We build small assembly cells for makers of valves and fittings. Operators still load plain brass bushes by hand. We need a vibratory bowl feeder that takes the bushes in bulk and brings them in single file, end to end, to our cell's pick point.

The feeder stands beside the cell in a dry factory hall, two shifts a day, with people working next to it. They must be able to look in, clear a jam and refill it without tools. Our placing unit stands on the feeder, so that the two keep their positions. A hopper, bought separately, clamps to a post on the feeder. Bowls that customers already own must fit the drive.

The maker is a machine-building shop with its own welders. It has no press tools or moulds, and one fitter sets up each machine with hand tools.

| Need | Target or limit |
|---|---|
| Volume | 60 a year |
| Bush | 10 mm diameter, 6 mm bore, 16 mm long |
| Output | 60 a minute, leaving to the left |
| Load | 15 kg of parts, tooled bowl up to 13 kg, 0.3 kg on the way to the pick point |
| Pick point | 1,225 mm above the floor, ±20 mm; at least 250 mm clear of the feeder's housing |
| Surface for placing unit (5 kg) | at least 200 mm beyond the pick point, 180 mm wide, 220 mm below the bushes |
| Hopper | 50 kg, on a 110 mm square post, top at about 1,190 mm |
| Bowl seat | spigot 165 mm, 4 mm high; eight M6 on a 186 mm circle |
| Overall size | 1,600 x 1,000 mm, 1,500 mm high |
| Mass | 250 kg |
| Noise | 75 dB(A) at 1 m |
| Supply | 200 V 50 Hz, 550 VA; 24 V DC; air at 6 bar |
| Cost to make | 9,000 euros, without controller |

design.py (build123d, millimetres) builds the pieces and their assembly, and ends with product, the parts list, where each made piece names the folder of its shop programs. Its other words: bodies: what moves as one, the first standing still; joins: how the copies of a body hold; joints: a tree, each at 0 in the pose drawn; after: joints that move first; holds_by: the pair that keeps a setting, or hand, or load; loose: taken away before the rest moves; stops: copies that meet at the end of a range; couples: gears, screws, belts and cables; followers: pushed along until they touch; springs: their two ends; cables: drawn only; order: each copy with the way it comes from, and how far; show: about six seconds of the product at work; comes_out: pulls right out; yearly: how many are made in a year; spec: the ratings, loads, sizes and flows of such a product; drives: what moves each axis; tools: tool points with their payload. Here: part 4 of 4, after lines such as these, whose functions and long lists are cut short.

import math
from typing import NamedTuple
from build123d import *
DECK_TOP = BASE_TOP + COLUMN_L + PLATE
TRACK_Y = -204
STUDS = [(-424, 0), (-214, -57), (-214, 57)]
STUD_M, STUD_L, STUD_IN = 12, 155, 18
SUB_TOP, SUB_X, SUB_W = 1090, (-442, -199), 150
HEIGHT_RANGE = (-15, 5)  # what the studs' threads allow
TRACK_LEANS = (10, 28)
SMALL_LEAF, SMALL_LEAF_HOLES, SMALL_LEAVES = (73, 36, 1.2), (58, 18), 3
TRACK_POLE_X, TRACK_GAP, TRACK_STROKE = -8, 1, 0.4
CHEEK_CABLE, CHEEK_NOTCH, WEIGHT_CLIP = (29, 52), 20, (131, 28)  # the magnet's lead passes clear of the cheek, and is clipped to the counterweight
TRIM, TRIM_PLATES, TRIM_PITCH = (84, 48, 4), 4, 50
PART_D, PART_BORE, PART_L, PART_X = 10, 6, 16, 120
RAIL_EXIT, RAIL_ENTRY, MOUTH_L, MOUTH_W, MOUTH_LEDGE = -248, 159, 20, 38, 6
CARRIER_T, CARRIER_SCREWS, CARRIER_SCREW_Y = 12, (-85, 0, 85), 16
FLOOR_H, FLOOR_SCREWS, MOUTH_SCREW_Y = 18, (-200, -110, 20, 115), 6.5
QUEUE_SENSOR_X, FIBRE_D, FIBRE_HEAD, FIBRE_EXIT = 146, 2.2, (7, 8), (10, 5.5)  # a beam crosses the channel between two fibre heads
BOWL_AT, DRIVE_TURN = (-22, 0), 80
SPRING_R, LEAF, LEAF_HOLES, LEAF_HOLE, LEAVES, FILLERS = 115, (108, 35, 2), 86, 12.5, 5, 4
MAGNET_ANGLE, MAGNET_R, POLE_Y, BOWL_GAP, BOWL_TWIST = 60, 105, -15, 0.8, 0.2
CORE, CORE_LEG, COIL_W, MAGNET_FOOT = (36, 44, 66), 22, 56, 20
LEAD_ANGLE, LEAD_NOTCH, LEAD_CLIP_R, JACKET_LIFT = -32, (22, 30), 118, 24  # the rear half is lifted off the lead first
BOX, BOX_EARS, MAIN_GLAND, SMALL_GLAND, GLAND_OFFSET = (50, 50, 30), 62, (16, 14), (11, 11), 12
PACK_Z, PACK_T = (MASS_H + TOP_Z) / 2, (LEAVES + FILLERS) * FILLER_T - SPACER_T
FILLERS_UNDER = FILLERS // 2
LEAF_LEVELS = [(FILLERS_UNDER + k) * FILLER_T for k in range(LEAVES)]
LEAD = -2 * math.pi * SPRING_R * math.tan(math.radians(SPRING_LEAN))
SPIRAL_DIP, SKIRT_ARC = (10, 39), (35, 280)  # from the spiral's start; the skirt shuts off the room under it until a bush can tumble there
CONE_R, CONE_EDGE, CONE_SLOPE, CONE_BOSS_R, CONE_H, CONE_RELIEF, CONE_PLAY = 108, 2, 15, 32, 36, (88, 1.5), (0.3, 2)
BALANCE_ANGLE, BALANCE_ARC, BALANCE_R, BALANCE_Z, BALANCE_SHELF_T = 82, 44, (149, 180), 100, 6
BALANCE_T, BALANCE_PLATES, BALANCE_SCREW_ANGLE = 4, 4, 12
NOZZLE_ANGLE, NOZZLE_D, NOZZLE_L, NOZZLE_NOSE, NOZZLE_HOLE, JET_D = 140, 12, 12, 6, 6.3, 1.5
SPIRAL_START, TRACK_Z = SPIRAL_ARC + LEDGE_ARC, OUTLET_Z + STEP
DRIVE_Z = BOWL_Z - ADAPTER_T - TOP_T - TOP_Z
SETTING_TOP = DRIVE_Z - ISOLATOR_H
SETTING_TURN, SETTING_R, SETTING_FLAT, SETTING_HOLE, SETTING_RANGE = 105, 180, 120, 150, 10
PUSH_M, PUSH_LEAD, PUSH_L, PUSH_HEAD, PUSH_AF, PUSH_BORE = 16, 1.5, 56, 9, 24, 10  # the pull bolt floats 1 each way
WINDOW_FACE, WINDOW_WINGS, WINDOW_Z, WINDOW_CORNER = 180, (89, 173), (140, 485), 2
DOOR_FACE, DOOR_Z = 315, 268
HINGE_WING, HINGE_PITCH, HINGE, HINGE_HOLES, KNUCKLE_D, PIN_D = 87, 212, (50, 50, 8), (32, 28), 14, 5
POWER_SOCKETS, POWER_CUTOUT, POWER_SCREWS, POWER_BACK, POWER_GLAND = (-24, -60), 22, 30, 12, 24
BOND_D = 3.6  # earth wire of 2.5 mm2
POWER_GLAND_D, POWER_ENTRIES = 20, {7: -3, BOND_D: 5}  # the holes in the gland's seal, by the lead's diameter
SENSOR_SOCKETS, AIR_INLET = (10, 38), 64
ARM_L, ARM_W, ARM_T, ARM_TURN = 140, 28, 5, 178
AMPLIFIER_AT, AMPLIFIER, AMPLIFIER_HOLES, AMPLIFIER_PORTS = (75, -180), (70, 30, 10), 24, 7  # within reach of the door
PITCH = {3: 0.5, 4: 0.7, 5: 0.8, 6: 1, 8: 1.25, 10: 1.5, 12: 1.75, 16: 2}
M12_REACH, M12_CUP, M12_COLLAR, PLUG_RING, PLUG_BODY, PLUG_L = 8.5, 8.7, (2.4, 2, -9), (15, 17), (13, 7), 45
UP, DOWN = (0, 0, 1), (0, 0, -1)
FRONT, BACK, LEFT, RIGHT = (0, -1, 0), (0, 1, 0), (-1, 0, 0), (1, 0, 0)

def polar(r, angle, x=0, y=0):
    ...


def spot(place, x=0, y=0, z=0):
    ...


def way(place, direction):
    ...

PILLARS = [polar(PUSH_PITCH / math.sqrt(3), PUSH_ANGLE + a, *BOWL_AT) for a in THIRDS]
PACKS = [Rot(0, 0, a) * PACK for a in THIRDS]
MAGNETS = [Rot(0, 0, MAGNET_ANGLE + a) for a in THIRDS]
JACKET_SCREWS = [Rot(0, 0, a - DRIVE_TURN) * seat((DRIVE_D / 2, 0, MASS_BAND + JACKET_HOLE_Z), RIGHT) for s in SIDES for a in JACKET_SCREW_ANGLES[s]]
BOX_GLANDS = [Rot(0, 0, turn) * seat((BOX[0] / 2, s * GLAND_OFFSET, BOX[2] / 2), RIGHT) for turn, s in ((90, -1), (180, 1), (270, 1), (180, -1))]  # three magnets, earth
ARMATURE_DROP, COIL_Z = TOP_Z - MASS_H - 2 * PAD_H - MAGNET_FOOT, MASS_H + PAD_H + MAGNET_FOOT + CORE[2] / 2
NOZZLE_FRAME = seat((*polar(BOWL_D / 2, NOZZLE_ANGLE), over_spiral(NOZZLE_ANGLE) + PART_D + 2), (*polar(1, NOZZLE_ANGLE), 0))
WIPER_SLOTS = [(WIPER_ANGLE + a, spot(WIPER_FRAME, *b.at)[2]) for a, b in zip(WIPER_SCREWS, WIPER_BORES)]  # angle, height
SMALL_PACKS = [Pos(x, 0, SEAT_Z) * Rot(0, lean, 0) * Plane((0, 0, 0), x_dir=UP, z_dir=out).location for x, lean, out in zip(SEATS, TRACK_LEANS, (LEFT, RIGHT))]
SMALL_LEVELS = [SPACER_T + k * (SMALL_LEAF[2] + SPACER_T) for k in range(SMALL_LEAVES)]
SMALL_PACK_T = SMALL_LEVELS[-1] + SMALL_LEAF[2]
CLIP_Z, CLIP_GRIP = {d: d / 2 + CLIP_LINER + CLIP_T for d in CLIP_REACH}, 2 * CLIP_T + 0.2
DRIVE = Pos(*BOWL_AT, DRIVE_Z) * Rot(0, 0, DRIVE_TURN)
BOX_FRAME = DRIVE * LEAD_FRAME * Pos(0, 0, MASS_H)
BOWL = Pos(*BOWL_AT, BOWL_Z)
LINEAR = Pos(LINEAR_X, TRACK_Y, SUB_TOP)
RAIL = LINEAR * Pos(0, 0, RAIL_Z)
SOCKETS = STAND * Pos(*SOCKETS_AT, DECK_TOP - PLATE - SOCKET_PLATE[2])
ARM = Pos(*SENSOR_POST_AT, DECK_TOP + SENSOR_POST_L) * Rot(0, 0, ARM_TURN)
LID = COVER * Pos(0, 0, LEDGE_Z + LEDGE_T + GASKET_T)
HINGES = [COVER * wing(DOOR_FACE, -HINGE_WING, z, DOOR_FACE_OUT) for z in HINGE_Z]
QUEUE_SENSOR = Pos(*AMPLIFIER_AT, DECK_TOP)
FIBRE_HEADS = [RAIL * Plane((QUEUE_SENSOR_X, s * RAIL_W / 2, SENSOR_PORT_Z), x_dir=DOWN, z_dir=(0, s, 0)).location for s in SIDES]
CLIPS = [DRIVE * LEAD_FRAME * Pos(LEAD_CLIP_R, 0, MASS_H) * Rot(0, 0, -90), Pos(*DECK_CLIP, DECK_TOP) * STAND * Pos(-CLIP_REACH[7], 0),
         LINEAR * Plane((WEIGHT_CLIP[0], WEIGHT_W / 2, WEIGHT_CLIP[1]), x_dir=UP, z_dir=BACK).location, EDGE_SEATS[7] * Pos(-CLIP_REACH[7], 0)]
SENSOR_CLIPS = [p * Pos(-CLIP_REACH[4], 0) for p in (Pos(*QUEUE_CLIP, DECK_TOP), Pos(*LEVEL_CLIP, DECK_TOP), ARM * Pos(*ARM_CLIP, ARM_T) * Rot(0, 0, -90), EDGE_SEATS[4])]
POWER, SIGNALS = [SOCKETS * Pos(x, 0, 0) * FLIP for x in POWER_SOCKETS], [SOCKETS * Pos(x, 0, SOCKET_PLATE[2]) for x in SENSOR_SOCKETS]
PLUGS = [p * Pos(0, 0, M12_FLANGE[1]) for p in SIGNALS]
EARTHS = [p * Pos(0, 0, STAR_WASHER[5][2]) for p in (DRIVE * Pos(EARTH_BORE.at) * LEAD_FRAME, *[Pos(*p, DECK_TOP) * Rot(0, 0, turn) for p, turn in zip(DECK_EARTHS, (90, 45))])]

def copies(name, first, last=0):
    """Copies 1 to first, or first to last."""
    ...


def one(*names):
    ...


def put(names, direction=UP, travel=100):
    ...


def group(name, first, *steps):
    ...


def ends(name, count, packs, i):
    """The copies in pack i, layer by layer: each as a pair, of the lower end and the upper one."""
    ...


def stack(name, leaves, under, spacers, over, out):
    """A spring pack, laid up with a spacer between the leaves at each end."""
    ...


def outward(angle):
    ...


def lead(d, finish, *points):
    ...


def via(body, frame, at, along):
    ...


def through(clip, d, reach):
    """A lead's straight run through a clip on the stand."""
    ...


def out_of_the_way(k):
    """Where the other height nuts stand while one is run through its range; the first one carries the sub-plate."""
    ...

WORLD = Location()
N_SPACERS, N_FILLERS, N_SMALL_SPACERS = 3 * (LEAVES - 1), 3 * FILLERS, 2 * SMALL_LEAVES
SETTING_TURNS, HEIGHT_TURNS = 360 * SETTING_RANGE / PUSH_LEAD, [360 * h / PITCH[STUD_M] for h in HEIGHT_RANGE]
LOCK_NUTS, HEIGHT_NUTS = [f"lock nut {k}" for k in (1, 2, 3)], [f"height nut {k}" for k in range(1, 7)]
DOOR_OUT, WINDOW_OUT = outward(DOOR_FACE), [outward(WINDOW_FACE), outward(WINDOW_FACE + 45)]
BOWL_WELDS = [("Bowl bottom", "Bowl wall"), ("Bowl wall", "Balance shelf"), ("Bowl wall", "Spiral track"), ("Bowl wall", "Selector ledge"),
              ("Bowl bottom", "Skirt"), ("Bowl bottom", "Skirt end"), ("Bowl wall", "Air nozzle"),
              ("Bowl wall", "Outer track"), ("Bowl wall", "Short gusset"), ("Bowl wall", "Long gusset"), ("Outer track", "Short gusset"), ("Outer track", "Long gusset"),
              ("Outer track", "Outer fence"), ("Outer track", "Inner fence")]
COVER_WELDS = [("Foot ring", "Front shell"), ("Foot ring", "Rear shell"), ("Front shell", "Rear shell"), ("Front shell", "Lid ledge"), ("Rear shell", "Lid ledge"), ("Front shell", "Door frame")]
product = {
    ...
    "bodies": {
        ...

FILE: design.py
        "track": one("Vibrating member", "Track armature", "Front cheek", "Rear cheek", "Cheek tie", "Top plate", "Rail carrier", "Rail floor", "Rail mouth", "Front guide", "Rear guide") + copies("Fibre head", 2)
        + copies("Track magnet screw", 3, 4) + copies("Track spacer", N_SMALL_SPACERS + 1, 2 * N_SMALL_SPACERS) + copies("Track clamp", 3, 4) + copies("Track spring screw", 5, 8)
        + copies("Cheek screw", 10) + copies("Top plate screw", 3) + copies("Carrier screw", 12) + copies("Guide screw", 5) + copies("Port washer", 2) + copies("Port screw", 2)
        + copies("Tie washer", 2) + copies("Top guide", 2) + copies("Top guide screw", 8),
        "fed part": one("Fed part"),
        "door": one("Door") + copies("Hinge door leaf", 2) + copies("Door screw", 4) + copies("Hinge nut", 5, 8) + copies("Door liner", 2),
        "lid": one("Lid", "Bow handle") + copies("Handle washer", 2) + copies("Handle nut", 2) + copies("Handle screw", 2),
    },
    # The stand is MAG welded, the bowl and the cover TIG welded. The rim's mitres and its seam to the shell aren't listed
    "joins": [[c, plate_name, "weld"] for c in copies("Column", 2) for plate_name in one("Base plate", "Deck")]
    + [[c, "Deck-1", "weld"] for c in one("Hopper post") + copies("Pillar", 3)]
    + [[*one(*pair), "weld"] for pair in BOWL_WELDS + COVER_WELDS] + [[c, "Lid ledge-1", "weld"] for c in copies("Rim bar", 8)]
    + [["Dowel pin-1", "Bowl adapter-1", "press"], ["Bowl lining-1", "Bowl bottom-1", "glue"], ["Lid gasket-1", "Lid ledge-1", "glue"], ["Liner-2", "Rear shell-1", "glue"]]
    + [[c, "Front shell-1", "press"] for c in copies("Clinch nut", 4)]
    + [[c, "Front shell-1", "glue"] for c in ["Liner-1", "Liner-3", "Liner-4", "Narrow liner-1"] + copies("Doorway liner", 2)]
    + [[c, "Door frame-1", "glue"] for c in copies("Catch magnet", 2)]
    + [[c, "Door-1", "glue"] for c in copies("Door liner", 2)]
    + [[f"Connector insert-{k}", f"Sensor connector-{k}", "glue"] for k in (1, 2)],  # sold as one unit, potted by its maker
    "joints": [
        *[{"name": f"push bolt {k + 1}", "type": "hinge", "on": "stand", "moves": f"push bolt {k + 1}", "at": [*p, SETTING_TOP], "axis": UP,
           "holds_by": [f"Push bolt-{k + 1}", f"Pull bolt washer-{k + 1}"], **({"range": [-SETTING_TURNS, SETTING_TURNS], "after": dict.fromkeys(LOCK_NUTS, SETTING_TURNS)} if k == 0 else {})}
          for k, p in enumerate(PILLARS)],
        *[{"name": name, "type": "screw", "on": f"push bolt {k + 1}", "moves": name, "at": [*PILLARS[k], SETTING_TOP], "axis": UP, "pitch": PUSH_LEAD, "range": [0, SETTING_TURNS],
           "holds_by": [f"Push bolt nut-{k + 1}", "Setting plate-1"]} for k, name in enumerate(LOCK_NUTS)],
        {"name": "bowl alignment", "type": "slide", "on": "stand", "moves": "bowl drive", "at": [*PILLARS[0], SETTING_TOP], "axis": UP, "range": [-SETTING_RANGE, SETTING_RANGE]},
        # No thread: the leaning leaf springs make the bowl twist and lift as on a helix
        {"name": "bowl", "type": "screw", "on": "bowl drive", "moves": "bowl", "at": [*BOWL_AT, DRIVE_Z + PACK_Z], "axis": UP, "pitch": LEAD, "range": [-BOWL_TWIST, BOWL_TWIST]},
        # The sub-plate also shifts sideways on its studs while the upper nuts are slack
        {"name": "track height", "type": "slide", "on": "stand", "moves": "linear drive", "at": [STUDS[0][0], TRACK_Y, SUB_TOP], "axis": UP, "range": HEIGHT_RANGE},
        # The sub-plate lies on the odd nuts, and the even ones clamp it.
        *[{"name": name, "type": "screw", "on": "stand", "moves": name, "at": [STUDS[k // 2][0], TRACK_Y + STUDS[k // 2][1], SUB_TOP], "axis": UP, "pitch": PITCH[STUD_M], "range": HEIGHT_TURNS,
           "holds_by": [f"Height nut-{k + 1}", f"Height washer-{k + 1}"], "after": out_of_the_way(k)} for k, name in enumerate(HEIGHT_NUTS)],
        # No slideway: the two spring packs guide the track, which also pitches by 0.06 degrees
        {"name": "track", "type": "slide", "on": "linear drive", "moves": "track", "at": spot(LINEAR * SMALL_PACKS[0], z=SMALL_PACK_T / 2), "axis": way(Rot(0, sum(TRACK_LEANS) / 2, 0), LEFT), "range": [-TRACK_STROKE, TRACK_STROKE]},
        {"name": "feed", "type": "slide", "on": "track", "moves": "fed part", "at": spot(RAIL, PART_X, 0, FLOOR_H + PART_D / 2), "axis": LEFT, "range": [0, PART_X - RAIL_EXIT + MOUTH_L], "comes_out": True},
        # Two magnets keep the door shut.
        {"name": "door", "type": "hinge", "on": "stand", "moves": "door", "at": spot(HINGES[0], z=HINGE[2]), "axis": DOWN, "range": [0, 180]},
        {"name": "lid", "type": "slide", "on": "stand", "moves": "lid", "at": spot(LID), "axis": UP, "range": [0, 250], "loose": True},
    ],
    "stops": [{"joint": "door", "at": 0, "between": ["Door-1", "Catch magnet-1"]}, {"joint": "door", "at": 180, "between": ["Hinge door leaf-1", "Hinge fixed leaf-1"]}],
    # Nothing links the push bolts: each is turned by hand, with its pull bolt and lock nut slack
    "couples": [
        {"follows": "bowl alignment", "drive": "push bolt 1", "ratio": -PUSH_LEAD / 360, "between": ["Setting plate-1", "Push bolt-1"]},
        *[{"follows": f"push bolt {k}", "drive": "bowl alignment", "ratio": -360 / PUSH_LEAD, "between": [f"Push bolt-{k}", "Setting plate-1"]} for k in (2, 3)],
    ],
    "followers": [{"joint": "track height", "between": ["Height washer-1", "Height nut-1"], "toward": -1}],  # it lies on all three lower nuts
    # The leaves are flat at rest, clamped at both ends, and swing to either side.
    "springs": [
        *[{"copy": f"Leaf spring-{i * LEAVES + k + 1}", **{end: [body, spot(DRIVE * p, s * LEAF_HOLES / 2, 0, LEAF[2] / 2 + z)] for end, body, s in (("from", "bowl drive", -1), ("to", "bowl", 1))}}
          for i, p in enumerate(PACKS) for k, z in enumerate(LEAF_LEVELS)],
        *[{"copy": f"Track leaf spring-{i * SMALL_LEAVES + k + 1}", **{end: [body, spot(LINEAR * p, s * SMALL_LEAF_HOLES[0] / 2, 0, SMALL_LEAF[2] / 2 + z)]
                                                                        for end, body, s in (("from", "linear drive", -1), ("to", "track", 1))}} for i, p in enumerate(SMALL_PACKS) for k, z in enumerate(SMALL_LEVELS)],
    ],
    # Both axes are driven at 100 Hz, just under their resonance. The ratings are the mean and the peak of the magnets' pull.
    "drives": [
        {"joint": "bowl", "by": ["Bowl magnet-1", "Bowl armature-1"], "rated": 45, "peak": 90, "speed": 125},
        {"joint": "track", "by": ["Track magnet-1", "Track armature-1"], "rated": 25, "peak": 50, "speed": 250},
    ],
    "tools": [{"on": "Bowl cone-1", "at": spot(BOWL, z=CONE_H), "payload_kg": 15}, {"on": "Rail floor-1", "at": spot(RAIL, z=FLOOR_H), "payload_kg": 0.3}],
    # The controller and the stop circuit stand in the host's cabinet; its stop button cuts both drive outputs and vents the air.
    #   200 V 50 Hz, limited to 2.5 A when tuning, from the bowl's triac output and its 4 A fuse: Drive connector-1, screened lead 3 x 0.75, terminal box, three magnets in parallel
    #   200 V 50 Hz, 0.15 A, from the track's triac output and its 0.5 A fuse: Drive connector-2, screened lead 3 x 0.75, track magnet
    #   Each drive connector has the load on pins 1 and 2, and a link across 3 and 4 that selects 100 Hz
    #   24 V DC, 0.1 A, from the cabinet's fused supply: Sensor connector-1 and its plug to the queue sensor, -2 to the level sensor (calls for parts)
    #   Light: two fibres from the queue sensor to the heads in the rail's guides; a beam that stays broken stops the bowl
    #   Earth: the host's fixed conductor of 6 mm2 on the earth stud under the deck; from the deck, 2.5 mm2 to each drive connector, and toothed washers to the cover
    #   On from Drive connector-1 through the terminal box to the counter-mass, and from -2 to the track magnet's core, which is screwed to the linear base
    #   Each lead has a gland or a seal's hole of its own. No mains lead touches the bowl or the track, and none lies in the way of the jacket's halves
    #   Air, 6 bar, from the cabinet's valve and throttle: air inlet, hose 4 mm, sorting nozzle
    "cables": [
        lead(7, "grey rubber", via("bowl drive", BOX_FRAME, (BOX[0] / 2 + MAIN_GLAND[1], 0, BOX[2] / 2), RIGHT), via("bowl drive", CLIPS[0], (0, -12, CLIP_Z[7]), BACK), via("bowl drive", CLIPS[0], (0, 34, CLIP_Z[7]), BACK),
             via("bowl drive", BOX_FRAME, (205, 25, -45), (0.2, 0.6, -1)), via("stand", POWER[0], (0, POWER_ENTRIES[7], -70), UP), via("stand", POWER[0], (0, POWER_ENTRIES[7], -POWER_GLAND), UP)),
        *[lead(4, "black rubber", via("bowl drive", DRIVE * m, (MAGNET_R - COIL_W / 2, 0, COIL_Z), LEFT), ("bowl drive", Vector(spot(BOX_FRAME * gland, z=SMALL_GLAND[1] + 18)) + (0, 0, 18), DOWN),
               via("bowl drive", BOX_FRAME * gland, (0, 0, SMALL_GLAND[1]), DOWN)) for m, gland in zip(MAGNETS, BOX_GLANDS)],
        lead(BOND_D, "green rubber", via("bowl drive", EARTHS[0], (18, 0, 2.2), RIGHT), via("bowl drive", BOX_FRAME * BOX_GLANDS[3], (0, 0, SMALL_GLAND[1]), DOWN)),
        *[lead(BOND_D, "green rubber", via("stand", earth, (18, 0, 2.2), RIGHT), via("stand", socket, (x, 20, -42), (-x / 16, -1, 0)), via("stand", socket, (0, POWER_ENTRIES[BOND_D], -POWER_GLAND), UP))
          for earth, socket, x in zip(EARTHS[1:], POWER, (-8, -12))],
        lead(7, "grey rubber", via("linear drive", LINEAR, (CHEEK_CABLE[0], 15, CHEEK_CABLE[1]), BACK), via("linear drive", LINEAR, (CHEEK_CABLE[0], 26, CHEEK_CABLE[1]), BACK),
             via("linear drive", LINEAR, (56, 56, 49), (1, 0, -0.2)), *[via("linear drive", CLIPS[2], (0, y, CLIP_Z[7]), BACK) for y in (-10, 10)],
             via("linear drive", LINEAR, (168, 58, 24), (0, 1, -0.2)), via("stand", WORLD, (-156, -114, 1098), (-1, 0.2, -0.4)), via("stand", CLIPS[3], (0, 90, CLIP_Z[7]), FRONT), *through(CLIPS[3], 7, -12),
             via("stand", CLIPS[3], (0, -130, CLIP_Z[7]), FRONT), *through(CLIPS[1], 7, 40),
             via("stand", POWER[1], (0, 110, -24), FRONT), via("stand", POWER[1], (0, 30, -60), FRONT), *[via("stand", POWER[1], (0, POWER_ENTRIES[7], -POWER_GLAND - z), UP) for z in (6, 0)]),
        *[lead(FIBRE_D, "black rubber", via("track", head, (FIBRE_EXIT[0], 0, FIBRE_EXIT[1]), RIGHT), *turn, via("linear drive", LINEAR, (135 - 2 * s, 55, 88), (-0.6, 0.7, -0.6)),
               *[via("stand", SENSOR_CLIPS[3], (s * FIBRE_D / 2, y, CLIP_Z[4]), BACK) for y in (-150, -10, 10, 150)], via("stand", WORLD, (-110, -200 - 2 * s, DECK_TOP + 3), (1, -0.4, 0)),
               via("stand", QUEUE_SENSOR, (-AMPLIFIER[0] / 2, -s * AMPLIFIER_PORTS / 2, AMPLIFIER[2] / 2), RIGHT))
          for s, head, turn in zip((1, -1), FIBRE_HEADS, ([via("track", RAIL, (QUEUE_SENSOR_X, y, -CARRIER_T - z), to) for y, z, to in ((-20, -3, DOWN), (-10, 7, BACK), (14, 7, BACK))], []))],
        lead(4, "black rubber", via("stand", QUEUE_SENSOR, (AMPLIFIER[0] / 2, 0, AMPLIFIER[2] / 2), RIGHT), via("stand", QUEUE_SENSOR, (AMPLIFIER[0] / 2 + 22, 24, 4), BACK),
             via("stand", SENSOR_CLIPS[0], (30, -58, 4), (-1, 0.5, 0)), *through(SENSOR_CLIPS[0], 4, 14), via("stand", PLUGS[0], (0, -110, 18), BACK), via("stand", PLUGS[0], (0, -22, 60), BACK),
             via("stand", PLUGS[0], (0, 0, PLUG_L - M12_REACH), DOWN)),
        lead(4, "black rubber", via("stand", ARM, (ARM_L, 0, ARM_T + 9), UP), via("stand", ARM, (ARM_L - 16, 0, ARM_T + 25), LEFT), *through(SENSOR_CLIPS[2], 4, -10),
             via("stand", ARM, (20, 22, ARM_T + 3), (-1, 0.5, -0.2)), via("stand", ARM, (0, 26, -30), DOWN), via("stand", SENSOR_CLIPS[1], (0, -72, 70), DOWN), *through(SENSOR_CLIPS[1], 4, 14),
             via("stand", PLUGS[1], (12, 42, 34), (-0.3, 0, 1)), via("stand", PLUGS[1], (4, 18, 58), (-0.3, -1, 0)), via("stand", PLUGS[1], (0, 0, PLUG_L - M12_REACH), DOWN)),
        lead(4, "blue plastic", via("bowl", BOWL * NOZZLE_FRAME, (0, 0, NOZZLE_L + 16), UP), via("bowl", BOWL, (*polar(198, NOZZLE_ANGLE - 4), 85), (0.3, 0.3, -1)),
             via("stand", WORLD, (*polar(200, 90, *BOWL_AT), 1120), (1, 0, -0.1)), via("stand", WORLD, (*polar(215, 38, *BOWL_AT), 1095), (0.6, -0.7, -0.5)), via("stand", SOCKETS, (AIR_INLET, 0, 200), DOWN),
             via("stand", SOCKETS, (AIR_INLET, 0, 18), DOWN)),
    ],
    "order": [
        {"put": one("Base plate")}, put(copies("Column", 2)), put("Deck-1"), put(one("Hopper post") + copies("Pillar", 3)),
        *[step for k in range(1, 5) for step in (group(f"foot {k}", f"Levelling foot-{k}", put(f"Foot nut-{k}")), put(f"@foot {k}", DOWN, 60))],
        group("sockets", "Socket plate-1", put(copies("Drive connector", 2) + one("Air inlet"), DOWN, 40), put(copies("Socket screw", 4), DOWN, 40),
              *[put([f"{name}-{k}" for name in ("Sensor connector", "Connector insert", "Connector contacts")], UP, 40) for k in (1, 2)], put(copies("Connector nut", 2), DOWN, 30)),
        put("@sockets", DOWN, 50), put(copies("Socket plate screw", 4), DOWN, 40),
        put(["Cable clip-2", "Clip liner-2"]), *[put([f"Sensor clip-{k}", f"Sensor clip liner-{k}"]) for k in (1, 2)],
        put(copies("Earth lock washer", 2, 3) + one("Riser", "Queue sensor")), put(copies("Earth terminal", 2, 3)), put(copies("Earth spring washer", 2, 3)),
        put(["Clip screw-2"] + copies("Earth screw", 2, 3) + copies("Clip screw", 5, 6) + copies("Amplifier screw", 2)), put(copies("Riser screw", 3), DOWN, 50),
        put("Bonding washer-1"), put("Earth stud-1"), *[put(c, DOWN, 40) for c in ("Bonding washer-2", "Earth stud nut-1", "Earth stud washer-1", "Earth stud spring washer-1", "Earth stud nut-2")],
        group("bowl drive", "Counter-mass-1",
              put(copies("Bowl magnet", 3) + one("Terminal box", "Earth lock washer")), put(one("Cable clip", "Clip liner")), put("Earth terminal-1"), put("Earth spring washer-1"),
              put(copies("Magnet screw", 6), DOWN), put(copies("Box screw", 2) + one("Clip screw", "Earth screw")),
              # A toolmaker's clamp keeps each pack together until its upper bolt is in, and the top casting stands on gauge blocks meanwhile.
              *[step for i, p in enumerate(PACKS) for step in (
                  stack(f"pack {i + 1}", copies("Leaf spring", i * LEAVES + 1, (i + 1) * LEAVES),
                        ends("Pack filler", FILLERS, 3, i)[:FILLERS_UNDER], ends("Leaf spacer", LEAVES - 1, 3, i), ends("Pack filler", FILLERS, 3, i)[FILLERS_UNDER:], way(DRIVE * p, UP)),
                  put(f"@pack {i + 1}", UP, 130), put(f"Clamp plate-{i + 1}", UP, 130), put(f"Spring bolt-{i + 1}", way(DRIVE * p, UP), 130))],
              group("top", "Top casting-1", put(copies("Bowl armature", 3), DOWN), put(copies("Armature washer", 6)), put(copies("Armature screw", 6))), put("@top", UP, 130),
              *[put(f"{name}-{i + 4}", way(DRIVE * p, DOWN), 130) for i, p in enumerate(PACKS) for name in ("Clamp plate", "Spring bolt")],
              put("Jacket-1", FRONT, 160), {"put": one("Rear jacket"), "path": [[0, 0, JACKET_LIFT], [0, 160, 0]]},
              *[put(f"Jacket screw-{k + 1}", way(DRIVE * p, UP), 30) for k, p in enumerate(JACKET_SCREWS)],
              *[put([f"Isolator {part}-{k}" for part in ("foot", "rubber", "stud")], DOWN, 40) for k in (1, 2, 3)],
              group("setting", "Setting plate-1", put(copies("Push bolt nut", 3)), put(copies("Push bolt", 3))), put("@setting", DOWN), put(copies("Isolator screw", 3), DOWN, 40)),
        put("@bowl drive", UP, 300), put(copies("Pull bolt washer", 3)), put(copies("Pull bolt", 3)),
        group("adapter", "Bowl adapter-1", put("Dowel pin-1", UP, 30)), put("@adapter"), put(copies("Adapter screw", 8)),
        group("bowl", "Bowl bottom-1", put("Skirt-1"), put("Skirt end-1"), put("Bowl wall-1", UP, 140), put("Spiral track-1", UP, 140), put("Selector ledge-1"),
              put("Air nozzle-1", outward(NOZZLE_ANGLE), 20), put("Outer track-1"), put(one("Short gusset", "Long gusset"), DOWN, 130), put(one("Outer fence", "Inner fence")),
              put("Balance shelf-1", outward(BALANCE_ANGLE), 30), *[put(c, UP, 40) for c in copies("Balance weight", BALANCE_PLATES)], put(copies("Balance washer", 2), UP, 40), put(copies("Balance screw", 2), UP, 40),
              {"put": one("Bowl lining"), "path": [[0, 0, 17], [*polar(-45, SPIRAL_START + (360 - SKIRT_ARC[1]) / 2), 0], [0, 0, 140]]},
              put("Wiper-1"), *[put(f"Wiper {part}-{k + 1}", outward(a), 20) for k, (a, _) in enumerate(WIPER_SLOTS) for part in ("washer", "screw")],
              put("Air fitting-1", outward(NOZZLE_ANGLE), 20),
              put("Outlet-1", LEFT, 40), put("Outlet cover-1"), put(copies("Outlet screw", 2) + copies("Outlet cover screw", 4))),
        put("@bowl"), put("Bowl cone-1", UP, 150), put("Centre washer-1", UP, 130), put("Centre screw-1", UP, 150),
        group("cantilever", "Cantilever-1", put(["Cable clip-4", "Clip liner-4"], RIGHT, 30), put(["Sensor clip-4", "Sensor clip liner-4"], RIGHT, 30), put(["Clip screw-4", "Clip screw-8"], RIGHT, 30)),
        put("@cantilever", LEFT, 120), put(copies("Cantilever screw", 3)), put(copies("Height stud", 3)), put(copies("Stud washer", 3), UP, 160), put(copies("Stud nut", 3), UP, 160),
        put(copies("Height nut", 6)[::2]), put(copies("Height washer", 6)[::2]), put("Sub-plate-1", UP, 40), put(copies("Height washer", 6)[1::2], UP, 40), put(copies("Height nut", 6)[1::2], UP, 40),
        *[put([f"Buffer stud-{2 * k - 1}", f"Buffer rubber-{k}", f"Buffer stud-{2 * k}"], UP, 30) for k in range(1, 5)],

        group("linear drive", "Linear base-1", put("Track magnet-1"), put(copies("Track magnet screw", 2), DOWN),
              group("member", "Vibrating member-1", put("Track armature-1", DOWN), put(copies("Track magnet screw", 3, 4))), put("@member"),
              *[step for i, p in enumerate(SMALL_PACKS) for step in (
                  stack(f"track pack {i + 1}", copies("Track leaf spring", i * SMALL_LEAVES + 1, (i + 1) * SMALL_LEAVES),
                        ends("Track spacer", SMALL_LEAVES, 2, i)[:1], ends("Track spacer", SMALL_LEAVES, 2, i)[1:], [], way(p, UP)),
                  put(f"@track pack {i + 1}", way(p, UP), 30), put([f"Track clamp-{i + 1}", f"Track clamp-{i + 3}"], way(p, UP), 30),
                  put([f"Track spring screw-{2 * i + k}" for k in (1, 2, 5, 6)], way(p, UP), 40))],
              put("Foot plate-1", DOWN), put(copies("Foot plate screw", 3), DOWN),
              put("Side plate-1", FRONT), put("Side plate-2", BACK),
              *[put(copies(f"Side plate {part}", 4)[k::2], out) for k, out in enumerate((FRONT, BACK)) for part in ("washer", "screw")],
              put("Counterweight-1", RIGHT), *[put(copies(f"Weight {part}", 4)[k::2], out) for k, out in enumerate((FRONT, BACK)) for part in ("washer", "screw")],
              *[put(c, RIGHT) for c in copies("Trim plate", TRIM_PLATES)], put(copies("Weight washer", 5, 6), RIGHT), put(copies("Trim screw", 2), RIGHT),
              put(["Cable clip-3", "Clip liner-3"], BACK), put("Clip screw-3", BACK),
              put("Top plate-1"), put(copies("Top plate screw", 3))),
        put("@linear drive", UP, 40), put(copies("Buffer nut", 4), UP, 20),
        put("Rear cheek-1", BACK, 20), put("Cheek tie-1", FRONT, 60), put("Tie washer-2", BACK, 20), put(copies("Cheek screw", 10)[1::2], BACK, 20),
        put("Front cheek-1", FRONT, 20), put("Tie washer-1", FRONT, 20), put(copies("Cheek screw", 10)[::2], FRONT, 20),
        group("rail", "Rail carrier-1", put("Rail floor-1"), put("Rail mouth-1"), put(copies("Carrier screw", 7, 12), DOWN), put(one("Front guide", "Rear guide")),
              put(copies("Guide screw", 5) + copies("Port washer", 2), FRONT), put(copies("Port screw", 2), FRONT), put("Fibre head-1", FRONT, 30), put("Fibre head-2", BACK, 30)),
        put("@rail"), put(copies("Carrier screw", 6)), put(copies("Top guide", 2)), put(copies("Top guide screw", 8)), put("Fed part-1", LEFT, 420),
        put("Sensor post-1"), put("Post screw-1", DOWN, 50), put("Sensor arm-1"), put(one("Arm screw", "Level sensor")), put(["Sensor clip-3", "Sensor clip liner-3"]), put("Clip screw-7"),
        put(copies("Sensor plug", 2), UP, 40),
        group("cover", "Foot ring-1", group("front", "Front shell-1", *[put(copies("Clinch nut", 2 * k + 1, 2 * k + 2), -Vector(out), 30) for k, out in enumerate(WINDOW_OUT)]),
              put("@front", UP, 30), put("Rear shell-1", UP, 560), put("Lid ledge-1"), *[put(c) for c in copies("Rim bar", 8)], put("Door frame-1", outward(DOOR_FACE + 22.5)),
              put(copies("Catch magnet", 2), outward(DOOR_FACE + 45), 30),
              group("door", "Door-1", *[put([f"Hinge fixed leaf-{k}", f"Hinge door leaf-{k}"], DOOR_OUT) for k in (1, 2)], put(copies("Door screw", 4), DOOR_OUT), put(copies("Hinge nut", 5, 8), -Vector(DOOR_OUT), 30),
                    *[put(f"Door liner-{k + 1}", outward(DOOR_FACE + 180 + 22.5)) for k in (0, 1)]),
              put(copies("Hinge packer", 2), DOOR_OUT), put("@door", outward(DOOR_FACE + 22.5)), put(copies("Hinge screw", 4), DOOR_OUT), put(copies("Hinge nut", 4), -Vector(DOOR_OUT), 30),
              *[put(c, outward(face + 180), 60) for c, face in zip(copies("Liner", 4) + copies("Doorway liner", 2) + one("Narrow liner"), (45, 90, 135, 270, DOOR_FACE, DOOR_FACE + 45, WINDOW_FACE))],
              put("Lid gasket-1")),
        put("@cover", UP, 540), put(copies("Bonding washer", 3, 8), DOWN, 40), put(copies("Cover screw", 6), DOWN, 40),
        put("Apron-1", outward(WINDOW_FACE + 22.5), 60), *[step for k, out in enumerate(WINDOW_OUT) for step in (put(f"Joint strip-{k + 1}", out, 30), put(copies("Apron screw", 2 * k + 1, 2 * k + 2), out, 30))],
        group("lid", "Lid-1", put("Bow handle-1"), put(copies("Handle screw", 2)), put(copies("Handle washer", 2), DOWN), put(copies("Handle nut", 2), DOWN)), put("@lid"),
    ],
    "show": [
        {"move": {"lid": 250, "door": 110}, "seconds": 1.2},
        {"move": {"push bolt 1": SETTING_TURNS, **dict.fromkeys(HEIGHT_NUTS, -2 * HEIGHT_TURNS[1])}, "seconds": 0.8},
        {"move": {"push bolt 1": 0, **dict.fromkeys(HEIGHT_NUTS, 0)}, "seconds": 0.6},
        *[{"move": {"bowl": (-1) ** k * BOWL_TWIST, "track": (-1) ** (k + 1) * TRACK_STROKE, "feed": (PART_X - RAIL_EXIT + MOUTH_L - PART_L / 2) * (k + 1) / 20}, "seconds": 0.12, "steady": True} for k in range(20)],
        {"move": {"bowl": 0, "track": 0, "lid": 0, "door": 0}, "seconds": 1},
    ],
    "spec": {"grams": 200000, "volts": 200, "watts": 550},  # volt-amperes, most of them reactive
}
